**Hand-over: arms for the electricity network company's meter workshops**

The company tests and refits electricity meters. It is putting out a tender for table-mounted four-axis SCARA robot arms to load its test racks. With our integrators' orders, plan on 1,200 arms a year.

- Payload 6 kg with gripper, reach 500 mm, vertical stroke 200 mm.
- Trays lie 200 to 500 mm from the shoulder axis, over 240° around the front. The bare tool end must get down to bench level and pass over 150 mm fixtures.
- At least 300°/s at the shoulder, 500°/s at the elbow and 1 m/s in lift. Repeatability ±0.05 mm.
- Meters are pushed into their contacts with 100 N. A double gripper of 0.1 kg m² makes half a turn in 0.5 s, every 2 s at most.
- On power loss or emergency stop the load stays up. With the drives off, an operator can free a trapped tray by hand.
- The benches have four M8 threads on a 150 mm square. Base at most 200 mm wide and 350 mm deep, sockets included, cable plugs not. Two fitters carry the arm: 25 kg at most.
- Grippers clamp on a 20 mm h7 shank over 30 mm, with a 10 mm vacuum hose up through it. They also need two 6 mm air lines, one 4 mm line and a 15-pole socket on the arm.
- Dry rooms up to 40 °C, IP20 to IEC 60529. Our existing controller cabinet stands apart: 230 V single phase, 900 W.
- The tender scores ten years of repair by the company's own fitters: wear parts from catalogues, hand tools only, and zero positions restored without measuring equipment.
- Works cost without controller: €3,200. Tooling: €220,000 in all.

We build small servo machines. We cannot cut precision gears, and final assembly is handwork at benches.

## Design

**What the arm has to hold**

Payload, tool shaft and collars come to about 6.7 kg, or 65 N. The largest working load is the lift drive's own peak thrust, 375 N. At 500 mm it puts 188 N m on the shoulder, and the links' weight adds about 30 N m by estimate. About the shoulder axis I estimate 3.7 kg m² with the motor's rotor, of which the payload is 6 × 0.5² = 1.5.

I make both links 250 mm. With the elbow at 142° the shaft comes in to 2 × 250 × cos 71° = 163 mm, inside the 200 mm asked.

**Two joints without play**

A planetary gear with 3 arcminutes of play would let the tool wander 0.44 mm at full reach. Shoulder and elbow therefore get bought strain wave gears, each with its own crossed roller bearing, so I need no separate joint bearings.

- Shoulder: 400 W, 1.27 N m, 81:1. At 61% efficiency that is 63 N m. 375°/s needs 5,060 rpm of the motor's 6,000.
- Elbow: 200 W, 0.64 N m, 51:1. At 77% that is 25 N m. 600°/s needs 5,100 rpm.

The elbow motor could sit in the base and drive through a long belt, to save inertia. But motor and gear weigh 1.6 kg, and 1.6 × 0.25² is only 0.1 kg m², under 3% of the total. It stays on the elbow, without the belt's stretch.

**Lift, push and twist in one shaft**

A separate screw beside a plain tool shaft needs a carriage, a guide and a tall guard. I buy a hollow 20 mm ball screw spline of 20 mm lead instead. Its screw nut and spline nut sit 133 mm apart, in a cast housing and in the link's nose. The 14 mm bore passes the vacuum hose.

Both nuts are driven by the same 100 W, 0.32 N m motor type, which serves the cost aim. The lift runs through 20:30 teeth: 2π × 0.32 × 1.5 / 0.02 × 0.83 = 125 N continuous. The screw nut must turn along whenever the shaft rolls. At 1.1 m/s and 2,000°/s together its motor turns at 5,450 rpm, still within 6,000.

The gripper's half turn needs 4π / 0.5² = 50 rad/s², so 5 N m, or 2.5 N m effective over 2 s. Two belt stages, 22:88 and 18:50, give 11.1:1, 3.2 N m continuous and 9.5 N m peak. A third strain wave gear would do it too, but at far more cost. We cannot cut gears, so the pulleys on nuts and idler are turned from bought toothed bar.

Both small motors have brakes. The lift's 0.38 N m holds 179 N against 65 N. The roll brake is needed too, because the load tries to spin the shaft through the screw. A button on the arm releases both.

The two small motors stand on 5 mm aluminium plates and aluminium posts, which carry their heat down to the casting under the closed cover. Each belt has its own tension screw, reached with only the cover lifted.

**Twelve lines past two joints**

Motors and gears fill both joint axes, so nothing can pass through them. The leads and air tubes go over the top in one 28 mm corrugated conduit, from the base to a panel on the outer arm. A rubber grommet grips the bundle at each end, so that no plug takes the pull. In the base all but the earth lead and the air tubes end in coded couplings behind the rear panel, and a fitter can change the whole harness.

**Links, base and covers**

Milled from solid, the inner arm would start as a 5.7 kg block, most of it chips. Pressure dies would strain the tooling money. At 1,200 a year I choose gravity dies and A356, delivered in T6, for base, both links and nut housing. That asks for 1 to 2° of draft on most faces and 1.5 mm of stock on milled ones. Only the closed base needs a sand core.

The inner arm is a channel with 7 mm roof and walls. Near the shoulder it sees 190 N m × 26 mm / 110,000 mm⁴ = 45 MPa. Cross ribs stiffen it against twist when the elbow is bent.

Main cover, nut cover and two screw caps are ABS mouldings. Panels, bracket and plates are laser cut, since their hole patterns may change with the tender.

**Stops**

Shoulder and elbow stop on M10 screw heads, the moving one in a urethane ring. The shoulder touches at 132.9° and the elbow at 143.5°. The rings take a slow overrun, about 80°/s at the shoulder. Full speed carries 22 times that energy, so there I rely on the controller's limits. After a real crash, screws and seats are renewed. Even so, the stops must catch the arm from full speed with 6 kg, and this is missed: larger buffers and seats, for about 79 J at the shoulder, have to be worked out, and may cost some spare swing.

The shaft has a clamped collar at each end, with a rubber washer that lands on a 12 mm rubber pad. A fall through the whole stroke brings 65 N × 0.21 m, about 14 J.

**Building and mending it**

The shoulder drive is built on its flange and lowered into the base, and the inner arm is bolted on top. The outer arm is completed on the bench and screwed on from below. Cover, harness and rear panel follow. The panel can be held 150 mm off the base while the couplings are mated.

For zeroing, a 6 mm key enters a slot in both links of a joint only at zero. A fork gauge in the nose's slot does the same for the tool shaft.

**Check against the brief**

- Payload, reach, stroke: 6 kg, 500 mm and 200 mm by layout. The load test is still to come.
- Field: met, 163 to 500 mm over ±132°, with the elbow carried toward the front. The joint limits alone do not protect the rear: with both joints at their ends the same way, the shaft, even when raised, runs into the base's side. The controller must therefore be set to bar the shaft from a strip behind the shoulder axis, 150 mm to each side of the middle. The field stays free, since its rear corners lie 200 × sin 60° = 173 mm out. A gripper that stands out more than 50 mm from the shaft needs a limit of its own: with the elbow fully bent, the shaft passes the foot's front corners, 112 mm from the shoulder axis, at 163 − 112 = 51 mm.
- Height: met. The tool end travels from 169 mm above the bench to 31 mm below its level.
- Speeds: met by the drives at 375°/s, 600°/s and 1.1 m/s.
- Pushing and half turn: met by the drives, with 125 N and 3.2 N m continuous and 9.5 N m peak. A push beside the shaft's axis, which bends the shaft, is to be tested.
- Repeatability ±0.05 mm: to be tested.
- Holding the load: met. Freeing it: not shown yet. The button needs the cabinet's 24 V. The cabinet must get a battery that backs up the button's 24 V but not the brake outputs, or the brakes could stay open when the mains fails. It also needs relays, not in the model yet either, that short both small motors' windings while their drives are off, so that the load sinks slowly instead of dropping: it puts 65 × 0.02 / 2π / 1.5 = 0.14 N m on the lift's motor, under half its rating. Sinking speed and hand force are to be tested, and until then someone must support the load.
- Bench and base: the M8 square fits. The base is 172 mm wide and 303 mm deep with its connector. Met.
- Mass: about 18 kg by estimate, to be weighed.
- Gripper: met, with 37 mm of free shank below the collar. The ball tracks run through it, its lowest 16 mm have a flat, and a clamp has to bridge both. Air lines and 15-pole socket are on the arm's panel.
- IP20: to be tested with the finger probe. The shaft is bare. Heat at 40 °C is to be tested.
- Supply: the motors total 800 W. Draw from the 900 W cabinet is to be tested.
- Repair: missed in part. Belts, conduit and motors are catalogue parts, and hand tools and gauges suffice for them. Buffers, stop pads, grommets, the made-up harness and the idler with its pressed-in bearings are our own parts, and the tool shaft is ordered with two ring grooves, so we stock these as spares for ten years. I have to ask the company whether ten years of spares from us score like catalogue parts. The conduit wears at the head.
- Cost and tooling: not costed, so €3,200 and €220,000 are both open until quotes are in. Gravity dies, belts at the wrist and one small motor type serve them.
- Also to be tested: the shock of a falling load on links and gear bearings. Washer and pad, 15 mm of rubber, yield by about half, so 14 J means 1.9 kN on average, five times the lift's peak thrust. At its peak, about twice the average, a steady load would give the inner arm 3,800 N × 435 mm × 26 mm / 110,000 mm⁴ = 390 MPa, and A356-T6 yields at roughly 200. The lift's stops must be softer, with taller pads and a longer shaft to keep the stroke.

**Next steps**

1, 2 and 4 hold up the release.

1. Cabinet: add battery and relays and set the barred zone, then try the zone, a mains failure, sinking speed and hand force with 6 kg.
2. Stops: work out those of shoulder and elbow for full speed and the lift's for a fall, which the model that follows doesn't have yet, and crash-test all, the lift's with a falling load.
3. Spares: get the company's answer.
4. Cost: get quotes for parts and tooling, and add up the bench hours.

design.py (build123d, millimetres) builds the pieces and their assembly, and ends with product, the parts list, where each made piece names the folder of its shop programs. Its other words: bodies: what moves as one, the first standing still; joins: how the copies of a body hold; joints: a tree, each at 0 in the pose drawn; stops: copies that meet at the end of a range; couples: gears, screws, belts and cables; cables: drawn only; order: each copy with the way it comes from, and how far; show: about six seconds of the product at work; stands: false if it is held, hung or bolted down; mounted: what a wall, door or bench holds; yearly: how many are made in a year; spec: the ratings, loads, sizes and flows of such a product; drives: what moves each axis; tools: tool points with their payload; tolerances: datums, sizes and fits that matter, by piece. Part 1 of 4:

FILE: design.py
"""Four-axis SCARA robot: 500 mm reach, 200 mm stroke, 6 kg payload."""

import functools
import math

from build123d import *


# ---------------------------------------------------------------- axes and levels
INNER_LENGTH = 250  # J1 to J2
OUTER_LENGTH = 250  # J2 to the quill
ARM_LEVEL = 222  # underside of the inner arm above the table
HEAD_LEVEL = 269  # underside of the outer arm above the table
J1_RANGE, J2_RANGE, J4_RANGE = 132, 142, 360
STROKE, OVERTRAVEL, STROKE_LEFT = 200, 2, 1  # the buffers lie 2 beyond each end of the stroke; the quill stands 1 below the upper one

# ---------------------------------------------------------------- shop standards
PITCH = {3: 0.5, 4: 0.7, 5: 0.8, 6: 1, 10: 1.5}
TAP_DRILL = {3: 2.5, 4: 3.3, 5: 4.2, 6: 5, 10: 8.5}
CLEAR = {3: 3.4, 4: 4.5, 5: 5.5, 6: 6.6, 8: 9}
THREAD = {3: 7, 4: 9.5, 5: 9.8, 6: 10.5, 10: 22.5}  # depth of blind threads
MOTOR_THREAD = 8.2
DRILL_POINT = 140
LEAD_IN = 0.5
EDGE_BREAK, CAST_EDGE = 0.5, 1  # edges that a hand meets: the chamfer of cut ones, the round of cast ones
SLIP, PRESS = 0.03, 0.05  # taken off a spigot, added to a plug
CAST_DRAFT, MOULD_DRAFT, CAST_STOCK = 2, 1, 1.5
O_CORD, O_WIDTH, O_DEPTH = 1.5, 2.1, 1.15  # face grooves for 1.5 mm O-rings
ZERO_SLOT, ZERO_DEPTH, ZERO_SLOT_LENGTH = 6, 2, 40  # a gauge key enters the slots of two links only at the joint's zero
# J1 and J2 stop on 12.9 cap screws; the moving one wears a urethane buffer. That of J1 takes 3.6 J, an overrun at 80 degrees a second with full load.
# Faster moves rely on the controller's limits: a crash tilts the screws in the castings at about 13 kN, and screws and seats are then renewed.
STOP_SCREW, STOP_LENGTH, STOP_SPOT_D, STOP_SPOT, STOP_BOSS_D = 10, 20, 18, 1, 22
J1_BUFFER_D, J2_BUFFER_D, BUFFER_BORE, BUFFER_HEIGHT = 24, 32, 15, 9


def ring(count, radius, start=0, centre=(0, 0)):
    """Places evenly spaced on a circle."""
    return [polar(radius, start + 360 * k / count, centre) for k in range(count)]


def polar(radius, angle, centre=(0, 0)):
    return centre[0] + radius * math.cos(math.radians(angle)), centre[1] + radius * math.sin(math.radians(angle))


def pair(x, y):
    """A place and its mirror image across the arm."""
    return [(x, -y), (x, y)]


def about(centre, places):
    return [(centre[0] + x, centre[1] + y) for x, y in places]


def lean(height, angle):
    return height * math.tan(math.radians(angle))


# ---------------------------------------------------------------- base: origin on J1, on the table
FOOT_FRONT, FOOT_HALF, FOOT_THICK, FOOT_CORNER = -78, 86, 15, 10
FOOT_PITCH, FOOT_SPOT_D, FOOT_SPOT_LEVEL = 150, 17, 12
FOOT_DRAFT, FOOT_SINK_ANGLE = 1, 118  # only a long drill reaches down beside the column to break the holes' edges
FOOT_HOLE_TOP = FOOT_THICK - lean((FOOT_PITCH - FOOT_HALF) / 2, FOOT_DRAFT)
FOOT_HOLES = pair(-65, FOOT_PITCH / 2) + pair(-65 + FOOT_PITCH, FOOT_PITCH / 2)
DOWEL_D, DOWEL_HOLES = 6, pair(144, FOOT_PITCH / 2)
COLUMN_R, BOX_HALF, BASE_REAR, BASE_TOP, WAIST_BLEND, FOOT_BLEND = 74.5, 63, 174, 202, 30, 2.5
BASE_WALL, BASE_FLOOR, BASE_ROOF, BASE_FRAME = 5.5, 12, 11, 13
SOLE_RELIEF, SOLE_RIM, BOLT_PAD_D, DOWEL_PAD_D = 6, 6, 24, 16  # the base stands on a rim and six pads
SEAT_EDGE_START = 64  # degrees from the rear: from here the flange seat's edge lies free of the box
SEAT_ROOF, SEAT_ROOF_END = 20, 90  # thicker roof under flange and stops
DOOR_HALF, DOOR_LOW, DOOR_HIGH = 50, 19, 184  # opening behind the rear panel
DOOR_SCREWS = [(y, z) for z in (30, 102, 174) for y in (-56, 56)]
CONDUIT_X, FITTING_THREAD, FITTING_PITCH = 127, 32, 1.5
BASE_EARTH, EARTH_SPOT = (CONDUIT_X, 0), 1  # on a bare spot face, where a driver reaches it through the conduit's hole
# Under the conduit's hole a pipe clamp DIN 3015-1, size 4, holds the harness to a web of the roof
CLAMP, CLAMP_BORE, CLAMP_GAP, CLAMP_PITCH, CLAMP_SEAT, CLAMP_SINK_D = (42, 59, 30), 26.9, 0.6, 40, 9, 12.5
CLAMP_LEVEL, CLAMP_WEB, CLAMP_WEB_HALF = 167, 12, 28
CLAMP_FACE, CLAMP_FOOT = CONDUIT_X - CLAMP[0] / 2, CLAMP_LEVEL - CLAMP[2] / 2
CLAMP_SCREWS = [(y, CLAMP_LEVEL) for y in (-CLAMP_PITCH / 2, CLAMP_PITCH / 2)]
J1_STOP_RADIUS = 91
J1_STOPS = [polar(J1_STOP_RADIUS, a) for a in (-34.5, 34.5)]  # met at 132.9 degrees and solid at 135.4, short of the conduit fitting

# ---------------------------------------------------------------- J1 flange: origin on its seat
FLANGE_LEVEL, FLANGE_THICK = 198, 11
FLANGE_SPIGOT_D, FLANGE_SPIGOT_BORE, FLANGE_SPIGOT, FLANGE_PLAY = 120, 108, 6, 0.12
FLANGE_MOTOR_FACE = -3  # leaves metal between the motor's threads and the grease
FLANGE_CIRCLE, FLANGE_SINK_D, FLANGE_SINK = 67, 9.5, 5.5
FLANGE_SCREWS = ring(8, FLANGE_CIRCLE, 22.5)
FLANGE_DOWEL_AT, FLANGE_DOWEL, FLANGE_DOWEL_SUNK = (FLANGE_CIRCLE, 0), (5, 12), 7  # the flange goes on one way only

# ---------------------------------------------------------------- bought drives, catalogue sizes
# Hat-type strain wave gears; z = 0 is the flexspline's mounting face.
GEAR_25 = dict(d=110, ring=18, hub_d=85, height=32, pilot=2, flex_d=62, screw=4, thread=12, fixed=ring(12, 51, 15), output=ring(16, 38.5, 11.25), seal_in=88, seal_out=66, ratio=80)
GEAR_20 = dict(d=90, ring=16, hub_d=70, height=28, pilot=3, flex_d=50, screw=3, thread=8, fixed=ring(12, 42), output=ring(16, 31, 11.25), seal_in=75.5, seal_out=52, ratio=50)
# AC servo motors; z = 0 is the flange's face, the shaft points to +z.
FRAME_60 = dict(side=60, flange=7, pilot_d=50, pilot=3, shaft_d=14, shaft=30, key=5, key_length=14, key_at=21, keyway=9.3, screw=5, holes=ring(4, 35, 45), rotor_d=30, encoder=28, end=(5, 12), seal=54)
FRAME_40 = dict(side=40, flange=5, pilot_d=30, pilot=2.5, shaft_d=8, shaft=25, key=3, key_length=14, key_at=16, keyway=5.4, screw=4, holes=ring(2, 23, 45), rotor_d=18, encoder=22)
J1_STACK, J2_STACK, SMALL_STACK, BRAKE_LENGTH = 92, 70, 54, 30
SOCKET, PLUG, PLUG_ROW = 5, 10, (-13.5, -4, 5)  # height of a motor's socket and of its plug, and their stagger
PLUG_NOSES = dict(power=(8, 8), brake=(4, 12), encoder=(6, 10))  # none enters another's socket
SHAFT_WEB = 3  # the web of a wave generator, screwed to the shaft's end
# Ball screw spline 20 x 20 with rotary nuts.
QUILL_D, QUILL_BORE, QUILL_LENGTH, QUILL_TIP, LEAD = 20, 14, 477, 170, 20
NUT_D, NUT_FLANGE_D, NUT_FLANGE, NUT_RING, NUT_BODY_D = 48, 64, 6, 21, 39.5
NUT_SCREWS = ring(6, 28, 30)
SPLINE_NUT = dict(low=-27, high=32, holes=ring(4, 15, 45))  # from the flange's seat, toward the pulley
SCREW_NUT = dict(low=-19, high=21, holes=ring(4, 15.5, 45))

# ---------------------------------------------------------------- inner arm: origin on J1, on its underside
ARM_THICK, SHOULDER_R, ELBOW_R, ARM_EDGE, SKIRT = 35, 61, 55.5, 3, 11
SKIRT_R, ARM_DRAFT = 60.5, 1.5
ELBOW = (-INNER_LENGTH, 0)
LAND_R, LAND = 51.5, 1.5
ARM_WALL, ARM_ROOF, ARM_RIB, ARM_RIB_ANGLE, ARM_RIB_CROSSING, ARM_CORNER = 7, 7, 6, 33, -140, 4  # cross-ribbed pocket
J1_SEAT = FLANGE_LEVEL + FLANGE_THICK - GEAR_25["pilot"] + GEAR_25["height"] - ARM_LEVEL
J1_ROOM_D, J2_ROOM_D, REGISTER = 113, 94, 5  # room round the gears, depth of their registers
J2_SEAT = HEAD_LEVEL + GEAR_20["pilot"] - GEAR_20["height"] - ARM_LEVEL
CAP_D, CAP_DEPTH, CAP_WALL, CAP_SKIRT, CAP_GROOVE_AT, CAP_GROOVE = 92, 8, 1.8, 1.3, 6.5, (1, 2)
CAP_BARBS, CAP_BARB, CAP_BARB_ARC, CAP_CREST = 3, 0.42, 12, 5.85
CAP_SLOT, CAP_SLOT_RADIUS, CAP_SLOT_ANGLE = (7, 1.6), 41, 180  # beside a barb, for a blade to lift the cap
ARM_STOP, ARM_STOP_BOSS = (-J1_STOP_RADIUS, 0), 7
J2_STOP_RADIUS = 71
J2_STOPS = [polar(J2_STOP_RADIUS, a, ELBOW) for a in (-17, 17)]  # met at 143.5 degrees and solid at 150

# ---------------------------------------------------------------- outer arm and cover: origin on J2, on the casting's underside
QUILL = (-OUTER_LENGTH, 0)
NOSE_R, TAIL_R = 61.3, 68.6
BAND_HALF, BAND_PROUD = 40, 1.6  # raised band down the tail
RIM = [(-320, 8), (-240, 10), (-160, 13), (-103, 17), (-46, 24), (0, 33), (35, 43), (78, 61)]  # where cover and casting meet
RIM_GAP, HEAD_EDGE = 0.8, 2
NOSE_BOSS_R, NOSE_BOSS, BOSS_BLEND = 55, 8, 2
HEAD_STOP, NOSE_SLOT_START = (-J2_STOP_RADIUS, 0), 47  # a fork gauge in the nose's slot takes the quill's flat and tip at zero
FLOOR, LIP_WALL, DECK, SEAT, SEAT_END, LIP_BREAK_END = 6, 3.5, 15, 45, 40, 33
DECK_FRONT, DECK_REAR, DECK_HALF, DECK_CORNER = -188, -40, 53.5, 8  # milled field for posts and idler; it clears the posts' corners as they are screwed down
SHELF = [(-187, 66), (-187, 36), (-166, 36), (-158, 22), (-138, 22), (-130, 36), (-110, 36), (-100, 25), (-63, 25), (-63, 66)]  # cast pad along each side
J2_BOSS_R, NOSE_RING_D, NOSE_RING_GAP, JACK_BOSS_D, COVER_BOSS = 49, 90, 66, 16, 8
HOUSING_SCREWS = [polar(50.5, a, QUILL) for a in (80, 150, 210, 280)]
TAIL_SCREWS, TAIL_PAD, TAIL_PAD_HALF, TAIL_SPOT, TAIL_SPOT_D = (12, 30), 57, 14, 68.5, 10
TAIL_SLOT, TAIL_SLOT_FLOOR = 12, 6.5
ACCESSORY_HOLES = [p for x in (-185, -165, -145, -125) for p in pair(x, 15)]

COVER_WALL, COVER_TOP, COVER_EDGE, SLOPE_START, SLOPE = 3, 268, 4, -12, 32
COVER_BLEND, COVER_ROOF_BLEND, FLUTE_LIP = COVER_WALL / 2, 2.5, 2  # inside corners, those under the roof, and the flutes' edges
LEDGE_RUN_OUT = -86  # here the ledge's corner fades into the top
TUMBLE = dict(nose=(6, 150, 4), side=(2.5, 224, 3), tail=(5.3, 224, 3))  # how far the wall curls in, at what height, how late
LEDGE_LEVEL, LEDGE_FOOT, LEDGE_CREST, LEDGE_RADII = 149, -202, -102, (150, 55)
NOSE_LEVEL, NOSE_FOOT, NOSE_CREST, NOSE_RADII = 217, -213, -148, (90, 70)
TIER_NOSE_R, TIER_TAIL_R, TIER_TAIL_X, TIER_DRAFT = 43, 56, -40, 1.5  # upper tier, at the ledge's level
FLUTES = [(-203, 54, 10), (-10, 59.3, 12)]  # x, y of the screw; radius at the top
FLUTE_R, FLUTE_FLOOR = 6, SEAT + COVER_WALL
COVER_SCREWS = [p for x, y, _ in FLUTES for p in pair(x, y)]
QUILL_WELL_D, QUILL_WELL_FOOT, QUILL_WELL_WALL = 46, 151, 2  # guards the belts; it ends just over the stop cup
NUT_COVER_D, NUT_COVER_STEP, NUT_SLEEVE_D, NUT_COVER_HEIGHT, NUT_COVER_WALL = 87, 16, 48, 40, 2
NUT_COVER_CIRCLE, NUT_COVER_WELL_D, NUT_COVER_NOTCH = 38, 6.4, 5  # each screw's well breaks through the lower edge
NUT_COVER_SCREWS = ring(3, NUT_COVER_CIRCLE)

# ---------------------------------------------------------------- user panel: x runs from the crest, down the slope when positive
SHEET, PANEL_HALF, PANEL_FRONT, PANEL_GAP = 2, 42, -91, 0.6
PANEL_TAIL = [(46, PANEL_HALF), (66, 33), (74, 14)]
FITTING_AT, FITTING_D, FITTING_HEIGHT, CONDUIT_D = 40, 55, 43, 28
PANEL_SCREW_Y, PANEL_POST_X, PANEL_SCREW_X = 36.5, -83, (-10, 40)
LAMP_AT, BUTTON_AT, USER_SOCKET_AT = (-23, 0), (-63, -22), (-63, 10)
AIR_PORTS, AIR_TUBES = [(-44, y) for y in (-22, 0, 22)], (6, 4, 6)
PANEL_EARTH_AT = (-81, 0)
PANEL_HOLES = dict(lamp=16.3, button=12.3, air=12.3, fitting=32.4, connector=40.4)
# D-sub connectors to IEC 60807-3, shell sizes A and C, mounted from behind; the cut-out lets the plug's shell in.
USER_SUB, SIGNAL_SUB = dict(poles=15, pitch=33.3, nose=24.6, cut=28.8), dict(poles=37, pitch=63.5, nose=54.8, cut=59.1)
SUB_CUT_WIDTH, SUB_HOLE_D = 11.4, 3.2
BRACKET, BRACKET_FOOT, BRACKET_KNEE, BRACKET_JOG, BRACKET_X, BRACKET_END = 4, 7, 58, 20, 44, -32
BRACKET_HALF, BRACKET_FORK, BRACKET_EARTH = (13.5, 32, 41.5), 22, pair(122, 9)
BRAKE_BOARD, BRAKE_BOARD_LEVEL = (56, 56), 160

# ---------------------------------------------------------------- rear panel: x across the base, y up from the table, z outward
REAR_HALF, REAR_LOW, REAR_HIGH = 61, 10, 196
CONNECTOR_AT, CONNECTOR_D, CONNECTOR_LENGTH = (4, 72), 58, 47
REAR_AIR = [(-38, z) for z in (32, 57, 82)]
REAR_SOCKET_AT, SIGNAL_SOCKET_AT = (43, 62), (12, 28)
REAR_EARTHS = [(41, 88), (41, 100), (-38, 100)]  # one stud each for the supply, the base and the outer arm
HOLDER_AT, HOLDER, HOLDER_SCREW, CELL_D, CELL_LENGTH, CELL_PITCH = (-16, 143), (65, 66, 13), 29, 14.3, 50.3, 15.5
BATTERY_BOARD, BATTERY_BOARD_AT = (30, 72), (33, 143)
BATTERY_PLUGS = dict(cells=(0, 22), encoders=(0, -22))
BRAKE_PLUGS = dict(supply=(21, 0), j3=(-21, 8), j4=(-21, -9.25), lamp=(0, 21), button=(0, -21))
BOARD_THICK, BOARD_CORNER, BOARD_INSET, BOARD_HOLE_D, STANDOFF, STANDOFF_D = 1.6, 2, 4.5, 3.2, 8, 4.2


def board_holes(size):
    return [p for x in (-1, 1) for p in pair(x * (size[0] / 2 - BOARD_INSET), size[1] / 2 - BOARD_INSET)]


# ---------------------------------------------------------------- harness
# Each lead's diameter and its place in the grommets, whose holes are symmetric about x; together they fill 49% of the conduit's 23 mm bore.
POWER_D, ENCODER_D, USER_D, SUPPLY_D, EARTH_D = 5, 4, 5, 4, 3
OUTER_LEADS = {"J3 encoder": ENCODER_D, "air 1": AIR_TUBES[0], "J4 encoder": ENCODER_D, "J3 power": POWER_D, "J2 power": POWER_D, "J4 power": POWER_D, "user line": USER_D, "J2 encoder": ENCODER_D, "air 3": AIR_TUBES[2]}
INNER_LEADS = {"earth": EARTH_D, "air 2": AIR_TUBES[1], "24 V": SUPPLY_D}
LEADS = {**OUTER_LEADS, **INNER_LEADS}
LANES = dict(zip(LEADS, ring(len(OUTER_LEADS), 9.5, 180) + ring(len(INNER_LEADS), 3.4, 180)))
# A grommet grips the leads at each end of the conduit. The fitting's tail, or the clamp, closes its plug by 1 mm, which takes 14% off the rubber's section.
GROMMET_D, GROMMET, GROMMET_RIM_D, GROMMET_RIM, GROMMET_GRIP = 28, 12, 30, 5.5, 0.2
# The gland nut locks the upper fitting to its panel, and squeezes the grommet's rim by 0.5 against the fitting's tail.
GLAND_FLATS, GLAND_THREAD, GLAND_CHAMBER, GLAND_LIP, GLAND_LIP_D = 36, 12.5, 15, 3, 26.5
GLAND_HEIGHT, GLAND_CORE = GLAND_CHAMBER + GLAND_LIP, FITTING_THREAD - FITTING_PITCH
# Every motor's leads part from the rear panel at couplings, each kind of its own size and each axis coded; all plugs pass the conduit's hole.
# Their sockets, which are the live side, snap into a plate that stands on the rear panel.
COUPLING_LENGTH, COUPLING_WEB, COUPLING_FLANGE, COUPLING_BARB, COUPLING_PLAY = 24, 6, 1.5, 0.6, 0.2
COUPLINGS = {"J1 power": (12.5, 63), "J2 power": (-4.5, 63), "J3 power": (-4.5, 81), "J4 power": (12.5, 81),
             "J1 encoder": (25, 32), "J2 encoder": (12, 32), "J3 encoder": (-1, 32), "J4 encoder": (-14, 32), "24 V": (38, 32), "user line": (39, 62)}
COUPLING_PLATE = [(-25, 21.5), (47.5, 21.5), (47.5, 74), (33, 74), (33, 103), (-25, 103)]  # it leaves the earth studs and the air tubes free
PLATE_SPACERS, PLATE_SPACER, PLATE_SPACER_THREAD = about(CONNECTOR_AT, pair(-23, 25) + pair(23, 25)), 40, 10
POWER_COUPLING, ENCODER_COUPLING, SUPPLY_COUPLING, USER_COUPLING = (11, 11), (9, 13), (7, 15), (10, 16)
COUPLING_SIZES = {"power": POWER_COUPLING, "encoder": ENCODER_COUPLING, "V": SUPPLY_COUPLING, "line": USER_COUPLING}  # by the last word of a lead's name

# ---------------------------------------------------------------- belt drives of J3 and J4
# STS belts S5M and S3M: pitch, height of the cord above the pulley, thickness of the back; the groove's width (the radius of its flanks too), depth and corner radius.
S5M, S3M = dict(pitch=5, cord=0.48, back=1.8, groove=3.25, depth=1.77, corner=0.55), dict(pitch=3, cord=0.38, back=1.1, groove=1.95, depth=1.11, corner=0.3)
# Each span is set to more than half of the pull at peak torque; the motors' bearings, good for 88 N, carry 70 and 85.
J3_BELT = dict(S5M, small=20, large=30, length=325, width=15, face=16, level=85)  # 35 N a span, 60 N of pull
J4_FIRST = dict(S3M, small=22, large=88, length=318, width=10, face=12, level=41)  # 48 N a span, 91 N of pull; 7.7 teeth in mesh
J4_SECOND = dict(S5M, small=18, large=50, length=380, width=15, face=16, level=24)  # 130 N a span, 239 N of pull; 7.5 teeth in mesh


def pitch_radius(belt, wheel):
    return belt[wheel] * belt["pitch"] / (2 * math.pi)


def tip_radius(belt, wheel):
    return round(pitch_radius(belt, wheel) - belt["cord"], 2)


def centres(belt):
    """Distance of the two shafts for the belt's length."""
    big, small = pitch_radius(belt, "large"), pitch_radius(belt, "small")
    free = belt["length"] - math.pi * (big + small)
    return round((free + math.sqrt(free**2 - 8 * (big - small) ** 2)) / 4, 1)


J3_MOTOR = (QUILL[0] + centres(J3_BELT), 0)
IDLER = (QUILL[0] + centres(J4_SECOND), 0)
J4_MOTOR = (IDLER[0] + centres(J4_FIRST), 0)
RIM_RING, PULLEY_GAP = 1.5, 1  # thickness of a pulley's flange, and its gap under the motor plate, set with a feeler gauge
SET_SCREW = (3, 3)  # two in each motor pulley, sunk below the teeth
J3_RING_D, J4_RING_D = 36, 25
STAKE, STAKE_LIP, STAKE_GROOVE = 0.5, 0.4, 1  # the seat's end stands beyond the loose flange, and a ring punch spreads it
PINION_SEAT_D, PINION_RING_D = 24, 33
PULLEY_BORE, PULLEY_PILOT = 22, 2
SCREW_PULLEY_HUB_D, SPLINE_PULLEY_HUB_D, SPLINE_PULLEY_DISH_D, SPLINE_PULLEY_WEB = 43, 46, 66, 9
SPLINE_PULLEY_LEVEL = SPLINE_NUT["high"] - NOSE_BOSS
WHEEL_HOLE_RADIUS, WHEEL_HOLE_D = 28, 16  # they let a key down to the idler's clamp screws and tension screw
WHEEL_HOLES = ring(8, WHEEL_HOLE_RADIUS)
BEARING_BORE, BEARING_D, BEARING_WIDTH, BEARING_INNER_D = 10, 19, 5, 12.8  # 6800-2RS
BEARING_SEAT_D = BEARING_D - 0.02  # N6 for C3 bearings, with retaining compound, since the outer rings turn in aluminium
JOURNAL_D = BEARING_BORE - 0.005  # g6
IDLER_BORE, IDLER_FLOAT, SEAL_RELIEF = 14, 0.5, (16.5, 0.5)  # the upper outer ring stands clear of the pinion's end
IDLER_PLATE, SPINDLE_FOOT_D, SPINDLE_FOOT, SPINDLE_SHOULDER_D, SPINDLE_SHOULDER = 6, 17, 2, 12.5, 3
SPINDLE_FLATS, SPINDLE_HEAD, SPINDLE_THREAD, SPINDLE_RELIEF = 14, 5, 6, (4.6, 2)
BEARING_LEVELS = (DECK + IDLER_PLATE + SPINDLE_SHOULDER, J4_FIRST["level"] + J4_FIRST["face"] - BEARING_WIDTH)
SPACER_LENGTH = BEARING_LEVELS[1] - BEARING_LEVELS[0] - BEARING_WIDTH
IDLER_SLOTS, IDLER_PLATE_HALF, ACCESS_D = pair(0, WHEEL_HOLE_RADIUS), (13, 37), 9
# The idler is tensioned from above: the cone of an ISO 10642 screw in the deck bears on a ramp on the plate's nose, and drives it back 1 mm a turn.
JACK_SCREW, JACK_HEAD_D, JACK_REACH = (6, 16), 13.44, 4.2  # the nose stands this far from the screw's axis: 1.2 to slacken, and 1.2 to take up under the smallest real head, 11.34 across
JACK_AT, IDLER_NOSE, IDLER_NOSE_HALF, IDLER_RAMP = (IDLER[0] - WHEEL_HOLE_RADIUS, 0), JACK_REACH - WHEEL_HOLE_RADIUS, 8, 2
JACK_LEVEL = DECK + IDLER_PLATE - IDLER_RAMP + JACK_HEAD_D / 2 - JACK_REACH
SLOT_TRAVEL, MOTOR_PLATE, MOTOR_BEND = 6, 5, 7.5
J3_TENSION_SCREW, J4_TENSION_SCREW, TENSION_NUT = 25, 35, 2  # heads and lock nuts lie between the posts, where a spanner swings from either side
MOTOR_TAB, TAB_HALF, TAB_HEIGHT, TAB_HOLE = 54, 8, 24, 17  # from the motor's axis; above the plate's underside
# Aluminium plates and posts take the small motors' heat down to the casting: about 1.4 K/W from J3, 1 from J4.
J3_POSTS = [p for x in (-30, 30) for p in pair(IDLER[0] + x, 45)]
J4_POSTS = pair(-72, 40) + [(-50, 0)]
PANEL_POSTS = pair(SLOPE_START + PANEL_POST_X, PANEL_SCREW_Y)
POST_HOLES = J3_POSTS + J4_POSTS + PANEL_POSTS
J3_PLATE_LEVEL, J4_PLATE_LEVEL = (belt["level"] + belt["face"] + RIM_RING + PULLEY_GAP for belt in (J3_BELT, J4_FIRST))
SPINDLE_NOSE_D, SPINDLE_TOP = 10, J4_PLATE_LEVEL + TAB_HOLE + 2  # the J4 motor's tension screw bears on it
MOTOR_POST_FLATS, PANEL_POST_FLATS, POST_STUD_D, POST_STUD, POST_RELIEF, POST_THREAD = 14, 10, 6, 9, (4.6, 2), 10

# ---------------------------------------------------------------- nut housing and stop collars
HOUSING_HEIGHT, HOUSING_TOP, HOUSING_TOP_D, HOUSING_GRIP = 80, 15, 76, 12
HOUSING_FLANGE_D, HOUSING_FLANGE, HOUSING_SPIGOT, HOUSING_SPOT_D = 110, 8, 3, 10
HOUSING_OUTSIDE, HOUSING_INSIDE, HOUSING_WINDOW = (44, 39.3), (40, 35), (54, 28, 48)  # radii below and above; width, height, level
SCREW_PULLEY_LEVEL = SEAT + HOUSING_HEIGHT - SCREW_NUT["high"]
COLLAR_D, COLLAR, COLLAR_LOW, COLLAR_SLIT, COLLAR_SCREW_X, COLLAR_SEAT, COLLAR_SINK_D = 38, 11, 37, 1.5, 14, 6, 8
RING_WIRE, RING_AT, RING_GAP, RING_SINK_D = 2, 2.5, 3, 22.2  # a DIN 7993 wire ring in the quill backs each collar, caught in its recess
RING_SINK = RING_AT + RING_WIRE / 2
WASHER_D, WASHER_BORE, WASHER = 28, 19.5, 3  # rubber buffer on each collar
CUP_D, CUP_BORE, CUP_FLANGE, CUP_CEILING, CUP_HEIGHT = 47, 41.5, 4, 14, 18  # it stands still over the turning screw nut
# Each buffer lands on a rubber pad, one under the spline nut and one on the cup. Together they take 15 J at half their height,
# against 10.2 J of an overrun at full speed and 13.8 J of a fall through the whole stroke with full load.
PAD_D, PAD_BORE, PAD = 36, 21, 12


# ================================================================ features
UP = (Align.CENTER, Align.CENTER, Align.MIN)


def posts(places, d, z0, z1, mode=Mode.ADD, plane=Plane.XY):
    """Cylinders between two levels."""
    with Locations(plane), Locations(*[(x, y, min(z0, z1)) for x, y in places]):
        Cylinder(d / 2, abs(z1 - z0), align=UP, mode=mode)


def holes(places, d, z0, z1, plane=Plane.XY):
    posts(places, d, z0, z1, Mode.SUBTRACT, plane)


def cones(places, d0, d1, z0, z1, mode=Mode.ADD, plane=Plane.XY):
    """Cones of d0 at z0 and d1 at z1."""
    (z0, d0), (z1, d1) = sorted([(z0, d0), (z1, d1)])
    with Locations(plane), Locations(*[(x, y, z0) for x, y in places]):
        Cone(d0 / 2, d1 / 2, z1 - z0, align=UP, mode=mode)


def bosses(places, d, root, top, draft=CAST_DRAFT):
    """Drafted bosses, d across at the top."""
    cones(places, d + 2 * lean(abs(top - root), draft), d, root, top)


def bore(place, d, mouth, floor):
    """A bore with its lead-in."""
    holes([place], d, mouth, floor)
    cones([place], d + 2 * LEAD_IN, d, mouth, mouth + math.copysign(LEAD_IN, floor - mouth), Mode.SUBTRACT)


def break_holes(places, d, mouth, way, angle=90, plane=Plane.XY):
    """Breaks the mouths of holes with a cone; way is the way in."""
    depth = EDGE_BREAK / lean(1, angle / 2)
    cones(places, d + 4 * EDGE_BREAK, d - 2 * EDGE_BREAK, mouth - way * depth, mouth + way * 2 * depth, Mode.SUBTRACT, plane)


def break_rim(place, r, face, way, start=0):
    """Breaks a round outer edge, but for start degrees to each side of +x; way is the way into the metal."""
    c = EDGE_BREAK
    with BuildSketch(Pos(*place) * Rot(0, 0, start) * Plane.XZ.location, mode=Mode.PRIVATE) as s:
        Polygon((r - 2 * c, face - way * c), (r + c, face - way * c), (r + c, face + way * 2 * c), align=None)
    revolve(s.sketch, Axis((*place, 0), (0, 0, 1)), 360 - 2 * start, mode=Mode.SUBTRACT)


def level_face(part, z):
    """The largest flat face at that height."""
    return part.faces().filter_by(Plane.XY).filter_by_position(Axis.Z, z - 0.01, z + 0.01).sort_by(SortBy.AREA)[-1]


def drill_depth(size, thread):
    """Depth of the tap drill's full diameter under a blind thread."""
    return thread + 2 * PITCH[size]


def blind_threads(places, size, face, thread, plane=Plane.XY):
    """Blind tapped holes; the sign of thread is the way in."""
    core, depth = TAP_DRILL[size], math.copysign(drill_depth(size, abs(thread)), thread)
    holes(places, size, face, face + thread, plane)
    holes(places, core, face, face + depth, plane)
    cones(places, core, 0, face + depth, face + depth + math.copysign(lean(core / 2, 90 - DRILL_POINT / 2), thread), Mode.SUBTRACT, plane)


def dowel_hole(place, d, face, depth):
    """A blind reamed hole; the sign of depth is the way in."""
    core, end = d - 0.2, face + depth + math.copysign(1, depth)
    holes([place], d, face, face + depth)
    holes([place], core, face, end)
    cones([place], core, 0, end, end + math.copysign(lean(core / 2, 90 - DRILL_POINT / 2), depth), Mode.SUBTRACT)


def zero_slot(axis, start, face, floor):
    """The gauge key's slot, from start out to the far side of a joint."""
    with BuildSketch(Plane.XY.offset(floor), mode=Mode.PRIVATE) as s, Locations((axis[0], start + ZERO_SLOT_LENGTH / 2)):
        SlotCenterToCenter(ZERO_SLOT_LENGTH, ZERO_SLOT, rotation=90)
    extrude(s.sketch, face - floor, mode=Mode.SUBTRACT)


def zero_slot_break(axis, start, face):
    """The chamfer of a zero slot in a face that looks down."""
    with BuildSketch(Plane.XY.offset(face), mode=Mode.PRIVATE) as s, Locations((axis[0], start + ZERO_SLOT_LENGTH / 2)):
        SlotCenterToCenter(ZERO_SLOT_LENGTH, ZERO_SLOT + 2 * EDGE_BREAK, rotation=90)
    extrude(s.sketch, 2 * EDGE_BREAK, taper=45, mode=Mode.SUBTRACT)


def seal_groove(place, seal_d, face, way):
    """The groove for an O-ring of that bore."""
    with BuildSketch(Plane.XY.offset(face), mode=Mode.PRIVATE) as s, Locations(place):
        Circle((seal_d + O_CORD + O_WIDTH) / 2)
        Circle((seal_d + O_CORD - O_WIDTH) / 2, mode=Mode.SUBTRACT)
    extrude(s.sketch, way * O_DEPTH, mode=Mode.SUBTRACT)


def creases(part, least=20):
    """The edges at which two faces meet at more than that angle."""
    sides = {}
    for face in part.faces():
        for edge in face.edges():
            sides.setdefault(edge, []).append(face)
    return ShapeList(e for e, faces in sides.items() if len(faces) == 2 and faces[0].normal_at(e @ 0.5).get_angle(faces[1].normal_at(e @ 0.5)) > least)


def prism(flats, z0, z1, mode=Mode.ADD, sides=6):
    """A hexagon across flats, corners on x."""
    with BuildSketch(Plane.XY.offset(z0), mode=Mode.PRIVATE) as s:
        RegularPolygon(flats / 2, sides, major_radius=False)
    extrude(s.sketch, z1 - z0, mode=mode)


def block(size, at, mode=Mode.ADD):
    with Locations(at):
        Box(*size, mode=mode)


def turned(profile, mode=Mode.ADD):
    """Revolves a closed list of (radius, z) about z."""
    with BuildSketch(Plane.XZ, mode=Mode.PRIVATE) as s:
        with BuildLine():
            Polyline(profile, close=True)
        make_face()
    revolve(s.sketch, Axis.Z, mode=mode)


def oval(x0, r0, x1, r1, z=0):
    """Two circles on x and their tangents: the plan of an arm."""
    a = math.degrees(math.acos((r0 - r1) / (x1 - x0)))
    p = [(*polar(r, angle, (x, 0)), z) for x, r, angle in ((x0, r0, a), (x0, r0, 180), (x0, r0, -a), (x1, r1, -a), (x1, r1, 0), (x1, r1, a))]
    return Face(Wire([Edge.make_three_point_arc(*p[:3]), Edge.make_line(p[2], p[3]), Edge.make_three_point_arc(*p[3:]), Edge.make_line(p[5], p[0])]))


def side_view(corners, radii=(), inset=0):
    """A profile in x and z, with some corners rounded, drawn out across the arm."""
    with BuildPart() as p:
        with BuildSketch(Plane.XZ) as s:
            with BuildLine():
                Polyline(corners, close=True)
            make_face()
            for corner, radius in radii:
                fillet(s.vertices().sort_by_distance((*corner, 0))[0], radius)
            if inset:
                offset(amount=-inset, kind=Kind.INTERSECTION)
        extrude(amount=100, both=True)
    return p.part


# ================================================================ base
def column_plan(inset, rear):
    with BuildSketch() as s:
        Circle(COLUMN_R - inset)
        Rectangle(rear, 2 * (BOX_HALF - inset), align=(Align.MIN, Align.CENTER))
        fillet(s.vertices().sort_by(Axis.X)[:-2].filter_by(lambda v: abs(v.Y) > 1), WAIST_BLEND + inset)
    return s.sketch


def clamp_web():
    """Hangs from the roof, and is blended into it on both sides."""
    front, roof, seat = CLAMP_FACE - CLAMP_WEB, BASE_TOP - BASE_ROOF, BASE_TOP - SEAT_ROOF
    with BuildPart() as p:
        with BuildSketch(Plane.XZ) as s:
            Polygon((front - 8, BASE_TOP), (front - 8, seat), (front, seat), (front, CLAMP_FOOT), (CLAMP_FACE, CLAMP_FOOT), (CLAMP_FACE, roof), (CLAMP_FACE + 4, roof), (CLAMP_FACE + 4, BASE_TOP), align=None)
            fillet(s.vertices().filter_by_position(Axis.X, front, CLAMP_FACE), 3)
        extrude(amount=CLAMP_WEB_HALF, both=True)
    return p.part


def base_room(door):
    """The hollow of the base, with the rear opening drawn out to x = door."""
    with BuildPart() as p:
        extrude(Pos(0, 0, BASE_FLOOR) * column_plan(BASE_WALL, BASE_REAR - BASE_FRAME), BASE_TOP - BASE_ROOF - BASE_FLOOR)
        with BuildSketch(Plane.XZ):
            Polygon((-100, BASE_TOP - SEAT_ROOF), (SEAT_ROOF_END, BASE_TOP - SEAT_ROOF), (SEAT_ROOF_END + SEAT_ROOF, BASE_TOP), (-100, BASE_TOP), align=None)
        extrude(amount=100, both=True, mode=Mode.SUBTRACT)
        fillet(p.edges().filter_by(lambda e: e.bounding_box().size.Z < 20 or e.center().X > BASE_REAR - BASE_FRAME - 1), 3)
        with BuildSketch(Plane.YZ.offset(door)), Locations((0, (DOOR_LOW + DOOR_HIGH) / 2)):
            RectangleRounded(2 * DOOR_HALF, DOOR_HIGH - DOOR_LOW, 6)
        extrude(amount=BASE_REAR - 2 * BASE_FRAME - door)
        add(clamp_web(), mode=Mode.SUBTRACT)
    return p.part


def base_body(stock=0):
    """The outside of the base, parted on y = 0; stock lies on sole and top."""
    fall = lean(FOOT_HALF, FOOT_DRAFT)  # the foot's draft toward its edges
    with BuildPart() as p:
        with BuildSketch(Plane.XY.offset(-2 * stock)) as s:
            with BuildLine():
                Polyline((BASE_REAR, FOOT_HALF), (FOOT_FRONT, FOOT_HALF), (FOOT_FRONT - fall, 0), (FOOT_FRONT, -FOOT_HALF), (BASE_REAR, -FOOT_HALF), close=True)
            make_face()
            fillet(s.vertices().filter_by(lambda v: abs(v.X - FOOT_FRONT) < 0.1), FOOT_CORNER)
        extrude(amount=2 * FOOT_THICK)
        with BuildSketch(Plane.YZ):
            Polygon((-FOOT_HALF, -10), (FOOT_HALF, -10), (FOOT_HALF, FOOT_THICK - fall / 2), (0, FOOT_THICK + fall / 2), (-FOOT_HALF, FOOT_THICK - fall / 2), align=None)
        extrude(amount=200, both=True, mode=Mode.INTERSECT)
        extrude(column_plan(0, BASE_REAR), BASE_TOP + 2 * stock)
        fillet(p.edges().filter_by(lambda e: abs(e.center().Z - FOOT_THICK) < 1 and e.center().X < BASE_REAR - 1 and abs(e.center().Y) > 1 and column_plan(0, BASE_REAR).distance_to((e.center().X, e.center().Y, 0)) < 0.1), FOOT_BLEND)
        split(bisect_by=Plane.XZ)
        fillet(creases(p.part).filter_by_position(Axis.Z, 1, BASE_TOP - 1).filter_by(lambda e: abs(e.center().Y) > 1), CAST_EDGE)
        mirror(about=Plane.XZ)
        with BuildSketch(Plane.XY.offset(SOLE_RELIEF)) as sole:
            with Locations(((FOOT_FRONT + BASE_REAR) / 2, 0)):
                Rectangle(BASE_REAR - FOOT_FRONT - 2 * SOLE_RIM, 2 * (FOOT_HALF - SOLE_RIM))
            cut_circles(FOOT_HOLES, BOLT_PAD_D)
            cut_circles(DOWEL_HOLES, DOWEL_PAD_D)
            fillet(sole.vertices(), 4)
        extrude(amount=-SOLE_RELIEF - 5, taper=-CAST_DRAFT, mode=Mode.SUBTRACT)
        fillet(p.edges().filter_by_position(Axis.Z, SOLE_RELIEF - 0.1, SOLE_RELIEF + 0.1).filter_by(lambda e: e.bounding_box().size.Z < 0.1), 2)
    return p.part


def make_base():
    with BuildPart() as p:
        add(base_body())
        for z in (0, BASE_TOP):
            chamfer(level_face(p.part, z).outer_wire().edges(), EDGE_BREAK)
        add(base_room(BASE_REAR), mode=Mode.SUBTRACT)
        bore((0, 0), 2 * COLUMN_R + 1, BASE_TOP, FLANGE_LEVEL)
        break_rim((0, 0), COLUMN_R, FLANGE_LEVEL, -1, SEAT_EDGE_START)
        bore((0, 0), FLANGE_SPIGOT_D, FLANGE_LEVEL, BASE_TOP - SEAT_ROOF - 1)
        blind_threads(FLANGE_SCREWS, 5, FLANGE_LEVEL, -THREAD[5])
        dowel_hole(FLANGE_DOWEL_AT, FLANGE_DOWEL[0], FLANGE_LEVEL, -FLANGE_DOWEL_SUNK)
        holes(J1_STOPS, STOP_SCREW, BASE_TOP, BASE_TOP - SEAT_ROOF - 3)
        holes([(CONDUIT_X, 0)], FITTING_THREAD, BASE_TOP, BASE_TOP - BASE_ROOF - 1)  # M32 x 1.5 conduit fitting
        holes(FOOT_HOLES, CLEAR[8], 0, FOOT_THICK)
        holes(FOOT_HOLES, FOOT_SPOT_D, FOOT_SPOT_LEVEL, FOOT_THICK + 5)
        holes(DOWEL_HOLES, DOWEL_D, 0, FOOT_THICK + 1)  # H7, for ISO 2338 dowels
        for places, d, mouth in ((FOOT_HOLES, FOOT_SPOT_D, FOOT_HOLE_TOP), (FOOT_HOLES, CLEAR[8], FOOT_SPOT_LEVEL), (DOWEL_HOLES, DOWEL_D, FOOT_HOLE_TOP)):
            break_holes(places, d, mouth, -1, FOOT_SINK_ANGLE)
        break_holes(FOOT_HOLES, CLEAR[8], 0, 1)
        break_holes(DOWEL_HOLES, DOWEL_D, 0, 1)
        blind_threads(DOOR_SCREWS, 4, BASE_REAR, -THREAD[4], Plane.YZ)
        holes(CLAMP_SCREWS, 6, CLAMP_FACE - CLAMP_WEB, CLAMP_FACE, Plane.YZ)
        holes([BASE_EARTH], 4, SOLE_RELIEF, BASE_FLOOR)
        holes([BASE_EARTH], FOOT_SPOT_D, BASE_FLOOR - EARTH_SPOT, BASE_FLOOR)
    return p.part


def make_j1_flange():
    rim, spigot, seat, c = COLUMN_R, (FLANGE_SPIGOT_D - FLANGE_PLAY) / 2, FLANGE_THICK - GEAR_25["pilot"], LEAD_IN
    with BuildPart() as p:
        turned([(0, -FLANGE_SPIGOT), (spigot - c, -FLANGE_SPIGOT), (spigot, c - FLANGE_SPIGOT), (spigot, 0), (rim - c, 0), (rim, c), (rim, FLANGE_THICK - c), (rim - c, FLANGE_THICK), (0, FLANGE_THICK)])
        holes([(0, 0)], FLANGE_SPIGOT_BORE, -FLANGE_SPIGOT, FLANGE_MOTOR_FACE)
        bore((0, 0), FRAME_60["pilot_d"], FLANGE_MOTOR_FACE, seat)
        bore((0, 0), GEAR_25["d"], FLANGE_THICK, seat)
        seal_groove((0, 0), GEAR_25["seal_in"], seat, -1)
        seal_groove((0, 0), FRAME_60["seal"], FLANGE_MOTOR_FACE, 1)
        blind_threads(FRAME_60["holes"], 5, FLANGE_MOTOR_FACE, MOTOR_THREAD)
        holes(GEAR_25["fixed"], 4, FLANGE_MOTOR_FACE, seat)
        holes(FLANGE_SCREWS, CLEAR[5], 0, FLANGE_THICK)
        holes(FLANGE_SCREWS, FLANGE_SINK_D, FLANGE_THICK - FLANGE_SINK, FLANGE_THICK)
        dowel_hole(FLANGE_DOWEL_AT, FLANGE_DOWEL[0], 0, FLANGE_DOWEL[1] - FLANGE_DOWEL_SUNK + 1)
        zero_slot((0, 0), GEAR_25["d"] / 2 - 1, FLANGE_THICK, FLANGE_THICK - ZERO_DEPTH)
    return p.part


def make_j1_buffer():
    """A urethane ring, stretched over the head of the moving stop screw."""
    return plain_ring(J1_BUFFER_D, BUFFER_BORE, BUFFER_HEIGHT)


def make_j2_buffer():
    return plain_ring(J2_BUFFER_D, BUFFER_BORE, BUFFER_HEIGHT)


# ================================================================ inner arm
def arm_plan(inset, z):
    return oval(-INNER_LENGTH, ELBOW_R - inset, 0, SHOULDER_R - inset, z)


def arm_body(stock=0):
    """The inner arm as cast, parted on its underside, without the pockets for the gears."""
    with BuildPart() as p:
        loft([arm_plan(0, 0), arm_plan(lean(ARM_THICK, ARM_DRAFT), ARM_THICK)], ruled=True)
        fillet(p.edges().group_by(Axis.Z)[-1], ARM_EDGE)
        bosses([(0, 0)], 2 * SKIRT_R, 0, -SKIRT - stock, ARM_DRAFT)
        bosses([ELBOW], 2 * LAND_R, ARM_THICK - 1, ARM_THICK + LAND + stock)
        bosses([ARM_STOP], STOP_BOSS_D, 0, -ARM_STOP_BOSS - stock)
        with BuildSketch() as pockets:
            add(arm_plan(ARM_WALL, 0))
            Circle(SHOULDER_R + 2, mode=Mode.SUBTRACT)
            with Locations(ELBOW):
                Circle(ELBOW_R, mode=Mode.SUBTRACT)
            with Locations((ARM_RIB_CROSSING, 0)):
                for way in (-1, 1):
                    Rectangle(250, ARM_RIB, rotation=way * ARM_RIB_ANGLE, mode=Mode.SUBTRACT)
            with Locations((ARM_STOP[0] / 2, 0)):
                Rectangle(-ARM_STOP[0], ARM_RIB, mode=Mode.SUBTRACT)
            cut_circles([ARM_STOP], STOP_BOSS_D + 1)
            for x, y in J2_STOPS:
                SlotCenterPoint((x - 20, y), (x, y), STOP_BOSS_D - 2, mode=Mode.SUBTRACT)
            add(pockets.faces().filter_by(lambda f: f.area < 400), mode=Mode.SUBTRACT)
            offset(amount=-ARM_CORNER)
            offset(amount=ARM_CORNER)
        extrude(amount=ARM_THICK - ARM_ROOF, taper=CAST_DRAFT, mode=Mode.SUBTRACT)
        fillet(p.edges().filter_by_position(Axis.Z, ARM_THICK - ARM_ROOF - 0.1, ARM_THICK - ARM_ROOF + 0.1), 2)
    return p.part


def cap_seat(place, mouth, way):
    bore(place, CAP_D, mouth, mouth + way * CAP_DEPTH)
    middle, (depth, width) = mouth + way * CAP_GROOVE_AT, CAP_GROOVE
    holes([place], CAP_D + 2 * depth, middle - width / 2, middle + width / 2)


def make_inner_arm():
    with BuildPart() as p:
        add(arm_body())
        bore((0, 0), J1_ROOM_D, -SKIRT, J1_SEAT - REGISTER)
        break_rim((0, 0), SKIRT_R, -SKIRT, 1)
        bore((0, 0), GEAR_25["hub_d"], J1_SEAT - REGISTER, J1_SEAT)
        seal_groove((0, 0), GEAR_25["seal_out"], J1_SEAT, 1)
        holes(GEAR_25["output"], CLEAR[4], J1_SEAT, ARM_THICK)
        cap_seat((0, 0), ARM_THICK, -1)
        bore(ELBOW, J2_ROOM_D, ARM_THICK + LAND, J2_SEAT + REGISTER)
        bore(ELBOW, GEAR_20["hub_d"], J2_SEAT + REGISTER, J2_SEAT)
        seal_groove(ELBOW, GEAR_20["seal_out"], J2_SEAT, -1)
        holes(about(ELBOW, GEAR_20["output"]), CLEAR[3], 0, J2_SEAT)
        cap_seat(ELBOW, 0, 1)
        blind_threads([ARM_STOP], STOP_SCREW, -ARM_STOP_BOSS, THREAD[STOP_SCREW])
        holes(J2_STOPS, STOP_SPOT_D, ARM_THICK - STOP_SPOT, ARM_THICK)
        blind_threads(J2_STOPS, STOP_SCREW, ARM_THICK - STOP_SPOT, -THREAD[STOP_SCREW])
        zero_slot((0, 0), J1_ROOM_D / 2 - 1, -SKIRT, ZERO_DEPTH + 1 - SKIRT)
        zero_slot(ELBOW, J2_ROOM_D / 2 - 1, ARM_THICK + LAND, ARM_THICK - ZERO_DEPTH)
    return p.part

def make_arm_cap():
    """Lies flush over the gear's screws; its barbs snap into the groove of the pocket and let go on a ramp. z = 0 is its outer face."""
    r, depth, inside = CAP_D / 2 - 0.1, CAP_DEPTH, CAP_D / 2 - 0.1 - CAP_SKIRT
    with BuildPart() as p:
        turned([(0, 0), (r - lean(CAP_CREST, MOULD_DRAFT), 0), (r, CAP_CREST), (r, CAP_CREST + 1), (r - 0.2, depth), (inside + 0.1, depth), (inside, CAP_WALL + 0.8), (inside - 0.8, CAP_WALL), (0, CAP_WALL)])
        for k in range(CAP_BARBS):
            with BuildSketch(Plane.XZ.rotated((0, 0, CAP_SLOT_ANGLE + 360 * k / CAP_BARBS - CAP_BARB_ARC / 2))):
                Polygon((r - 0.5, CAP_CREST - CAP_BARB - 0.5), (r + CAP_BARB, CAP_CREST), (r + CAP_BARB, CAP_CREST + 0.5), (r - 0.5, depth), align=None)
            revolve(axis=Axis.Z, revolution_arc=CAP_BARB_ARC)
        with BuildSketch(), Locations(polar(CAP_SLOT_RADIUS, CAP_SLOT_ANGLE)):
            SlotOverall(*CAP_SLOT, rotation=CAP_SLOT_ANGLE + 90)
        extrude(amount=CAP_WALL, mode=Mode.SUBTRACT)
    return p.part


# ================================================================ outer arm
def head_plan(z, inset=0, curl=1):
    """Outline of casting and cover at a height: drafted, and curling in toward the top."""
    nose, side, tail = (curl * much * (max(z, 0) / height) ** power for much, height, power in TUMBLE.values())
    draft = lean(z, MOULD_DRAFT) + inset + side
    return oval(-OUTER_LENGTH + nose - side, NOSE_R - draft, side - tail, TAIL_R - draft, z)


def under_rim(rise=0):
    """All that lies below the line where cover and casting meet."""
    with BuildPart() as p:
        with BuildSketch(Plane.XZ):
            with BuildLine():
                rim = Spline([(x, z + rise) for x, z in RIM])
                Polyline(rim @ 1, (RIM[-1][0], -60), (RIM[0][0], -60), rim @ 0)
            make_face()
        extrude(amount=120, both=True)
    return p.part


def band_limits(inset=0):
    """The width of the tail's band, drafted, and its end under the slope."""
    with BuildPart() as p:
        with BuildSketch(Plane.XY.offset(HEAD_EDGE)), Locations((60, 0)):
            Rectangle(80, 2 * (BAND_HALF - inset))
        extrude(amount=COVER_TOP, taper=MOULD_DRAFT)
        split(bisect_by=slope_plane().offset(-COVER_EDGE - 1 - inset), keep=Keep.BOTTOM)
    return p.part


def slope_plane():
    """The cover's sloping shoulder, x running down it from the crest."""
    return Plane((SLOPE_START, 0, COVER_TOP), x_dir=polar3(-SLOPE), z_dir=polar3(90 - SLOPE))


def polar3(angle):
    return Vector(math.cos(math.radians(angle)), 0, math.sin(math.radians(angle)))


def head_wall(z0, z1, inset=0):
    with BuildPart() as p:
        loft([head_plan(z0, inset, 0), head_plan(z1, inset, 0)], ruled=True)
    return p.part


def outer_arm_room():
    """The hollow of the outer arm: inside the lip, less nose ring, cover bosses and tail pad."""
    top = RIM[-1][1]
    with BuildPart() as p:
        with BuildSketch(Plane.XY.offset(top)) as s:
            add(Pos(0, 0, -top) * head_plan(top, COVER_WALL + RIM_GAP + LIP_WALL - 1, 0))
            with Locations((QUILL[0] + polar(NOSE_RING_D / 2, NOSE_RING_GAP)[0], 0)):
                Rectangle(100, 200, align=(Align.MAX, Align.CENTER), mode=Mode.SUBTRACT)
            with Locations(QUILL):
                Circle(NOSE_RING_D / 2 - 0.7)
            for x, y in COVER_SCREWS:
                with Locations((x, y + math.copysign(COVER_BOSS, y))):
                    RegularPolygon(2 * COVER_BOSS, 4, mode=Mode.SUBTRACT)
            with Locations((TAIL_PAD - 0.5, 0)):
                Rectangle(20, 100, align=(Align.MIN, Align.CENTER), mode=Mode.SUBTRACT)
            fillet(s.vertices().filter_by(lambda v: abs(v.Y) > 1 and is_corner(s.sketch_local, v)), 5)
        extrude(amount=FLOOR - top, taper=CAST_DRAFT)
        fillet(p.edges().group_by(Axis.Z)[0], 2.5)
    return p.part


def deck_pads():
    """Motor boss with its tongue for the stop screw, tension screw's boss and shelves, blended into the floor."""
    root, pad = FLOOR - 0.1, DECK + CAST_STOCK
    with BuildPart() as p:
        block((400, 200, 2), (-100, 0, root - 1))
        with BuildSketch(Plane.XY.offset(root)) as shelf:
            Polygon(*SHELF, align=None)
            fillet(shelf.vertices(), 5)
        extrude(amount=pad - root, taper=CAST_DRAFT)
        mirror(about=Plane.XZ)
        with BuildSketch(Plane.XY.offset(root)) as boss:
            Circle(J2_BOSS_R + lean(pad - root, CAST_DRAFT))
            SlotCenterPoint((HEAD_STOP[0] + 20, 0), HEAD_STOP, STOP_BOSS_D)
            fillet(boss.vertices().filter_by(lambda v: abs(v.Y) > 1 and is_corner(boss.sketch_local, v)), 5)
        extrude(amount=pad - root, taper=CAST_DRAFT)
        bosses([JACK_AT], JACK_BOSS_D, root, pad)
        floor = p.faces().filter_by_position(Axis.Z, root - 0.1, root + 0.1)[0]
        fillet([e for wire in floor.inner_wires() for e in wire.edges()], 2.2)
    return p.part


def is_corner(shape, vertex):
    a, b = (e.tangent_at(Vector(vertex)) for e in shape.edges() if min((Vector(vertex) - e @ t).length for t in (0, 1)) < 1e-4)
    return a.cross(b).length > 0.05


@functools.cache
def outer_arm_casting():
    """The outer arm as it leaves the die, parted just above its underside."""
    top = RIM[-1][1]
    with BuildPart() as p:
        add(head_wall(0, top))
        fillet(p.edges().group_by(Axis.Z)[0], HEAD_EDGE)
        add(head_wall(0, top, -BAND_PROUD) & band_limits())
        add(under_rim(-RIM_GAP), mode=Mode.INTERSECT)
        add(head_wall(HEAD_EDGE, SEAT + CAST_STOCK, COVER_WALL + RIM_GAP))
        add(outer_arm_room() - deck_pads(), mode=Mode.SUBTRACT)
        bosses([QUILL], 2 * NOSE_BOSS_R, 0, -NOSE_BOSS - CAST_STOCK)
        underside = p.faces().filter_by_position(Axis.Z, -0.1, 0.1).sort_by(SortBy.AREA)[-1]
        fillet([e for wire in underside.inner_wires() for e in wire.edges()], BOSS_BLEND)
    return p.part


def tail_face(z):
    """How far the tail's band stands behind J2 at a height."""
    return TAIL_R + BAND_PROUD - lean(z, MOULD_DRAFT)


def lip_plan(drop=0, inset=0):
    """The outline of the lip that the cover goes over, at its top."""
    return Pos(0, 0, -drop) * head_plan(SEAT, COVER_WALL + RIM_GAP + inset, 0)


def lip_break():
    """The chamfer round the lip: it leads the cover on, and clears the blends under its flutes."""
    c = EDGE_BREAK
    with BuildPart() as p:
        extrude(lip_plan(2 * c, -2 * c), 3 * c, dir=(0, 0, 1))
        loft([lip_plan(2 * c, -c), lip_plan(-c, 2 * c)], ruled=True, mode=Mode.SUBTRACT)
        split(bisect_by=Plane.YZ.offset(LIP_BREAK_END), keep=Keep.BOTTOM)
    return p.part


def make_outer_arm():
    top, gear = RIM[-1][1], GEAR_20
    with BuildPart() as p:
        add(outer_arm_casting())
        with Locations((SEAT_END, 0, SEAT)):
            Box(400, 200, 20, align=(Align.MAX, Align.CENTER, Align.MIN), mode=Mode.SUBTRACT)
        add(lip_break(), mode=Mode.SUBTRACT)
        with BuildSketch(Plane.XY.offset(DECK)):
            with Locations(((DECK_FRONT + DECK_REAR) / 2, 0)):
                RectangleRounded(DECK_REAR - DECK_FRONT, 2 * DECK_HALF, DECK_CORNER)
            Circle(J2_BOSS_R + 1)
        extrude(amount=top, mode=Mode.SUBTRACT)
        with BuildSketch(Plane.XY.offset(TAIL_SLOT_FLOOR)), Locations((TAIL_PAD - TAIL_SLOT / 2, 0)):
            SlotCenterToCenter(2 * TAIL_PAD_HALF, TAIL_SLOT, rotation=90)
        extrude(amount=top, mode=Mode.SUBTRACT)
        holes([QUILL], 2 * NOSE_BOSS_R + 5, -NOSE_BOSS, -NOSE_BOSS - CAST_STOCK)
        break_rim(QUILL, NOSE_BOSS_R, -NOSE_BOSS, 1)
        bore(QUILL, NUT_D, -NOSE_BOSS, FLOOR)
        bore(QUILL, NOSE_RING_D, SEAT, SEAT - HOUSING_SPIGOT - 1)
        bore((0, 0), gear["d"], 0, gear["pilot"])
        bore((0, 0), FRAME_60["pilot_d"], DECK, 0)
        seal_groove((0, 0), gear["seal_in"], gear["pilot"], 1)
        seal_groove((0, 0), FRAME_60["seal"], DECK, -1)
        blind_threads(gear["fixed"], 3, gear["pilot"], THREAD[3])
        blind_threads(FRAME_60["holes"], 5, DECK, -MOTOR_THREAD)
        holes(about(QUILL, NUT_SCREWS), 4, -NOSE_BOSS, FLOOR)
        blind_threads(about(QUILL, NUT_COVER_SCREWS), 3, -NOSE_BOSS, THREAD[3])
        blind_threads(HOUSING_SCREWS, 5, SEAT, -THREAD[5])
        blind_threads(COVER_SCREWS, 4, SEAT, -THREAD[4])
        blind_threads(POST_HOLES, POST_STUD_D, DECK, -THREAD[POST_STUD_D])
        blind_threads(about(IDLER, IDLER_SLOTS), 5, DECK, -THREAD[5])
        holes([JACK_AT], JACK_SCREW[0], 0, DECK)
        break_holes([JACK_AT], JACK_SCREW[0], 0, 1)
        bore(HEAD_STOP, STOP_SPOT_D, 0, STOP_SPOT)
        holes([HEAD_STOP], STOP_SCREW, 0, DECK)
        zero_slot((0, 0), gear["d"] / 2 - 1, 0, ZERO_DEPTH)
        zero_slot(QUILL, NOSE_SLOT_START, -NOSE_BOSS, ZERO_DEPTH - NOSE_BOSS)
        zero_slot_break((0, 0), gear["d"] / 2 - 1, 0)
        zero_slot_break(QUILL, NOSE_SLOT_START, -NOSE_BOSS)
        holes(ACCESSORY_HOLES, 4, 0, FLOOR)
        break_holes(ACCESSORY_HOLES, 4, 0, 1)
        holes([(0, z) for z in TAIL_SCREWS], CLEAR[4], TAIL_PAD - 1, TAIL_SPOT, Plane.YZ)
        holes([(0, z) for z in TAIL_SCREWS], TAIL_SPOT_D, TAIL_SPOT, TAIL_SPOT + 5, Plane.YZ)
        for z in TAIL_SCREWS:
            break_holes([(0, z)], TAIL_SPOT_D, tail_face(z), -1, plane=Plane.YZ)
    return p.part
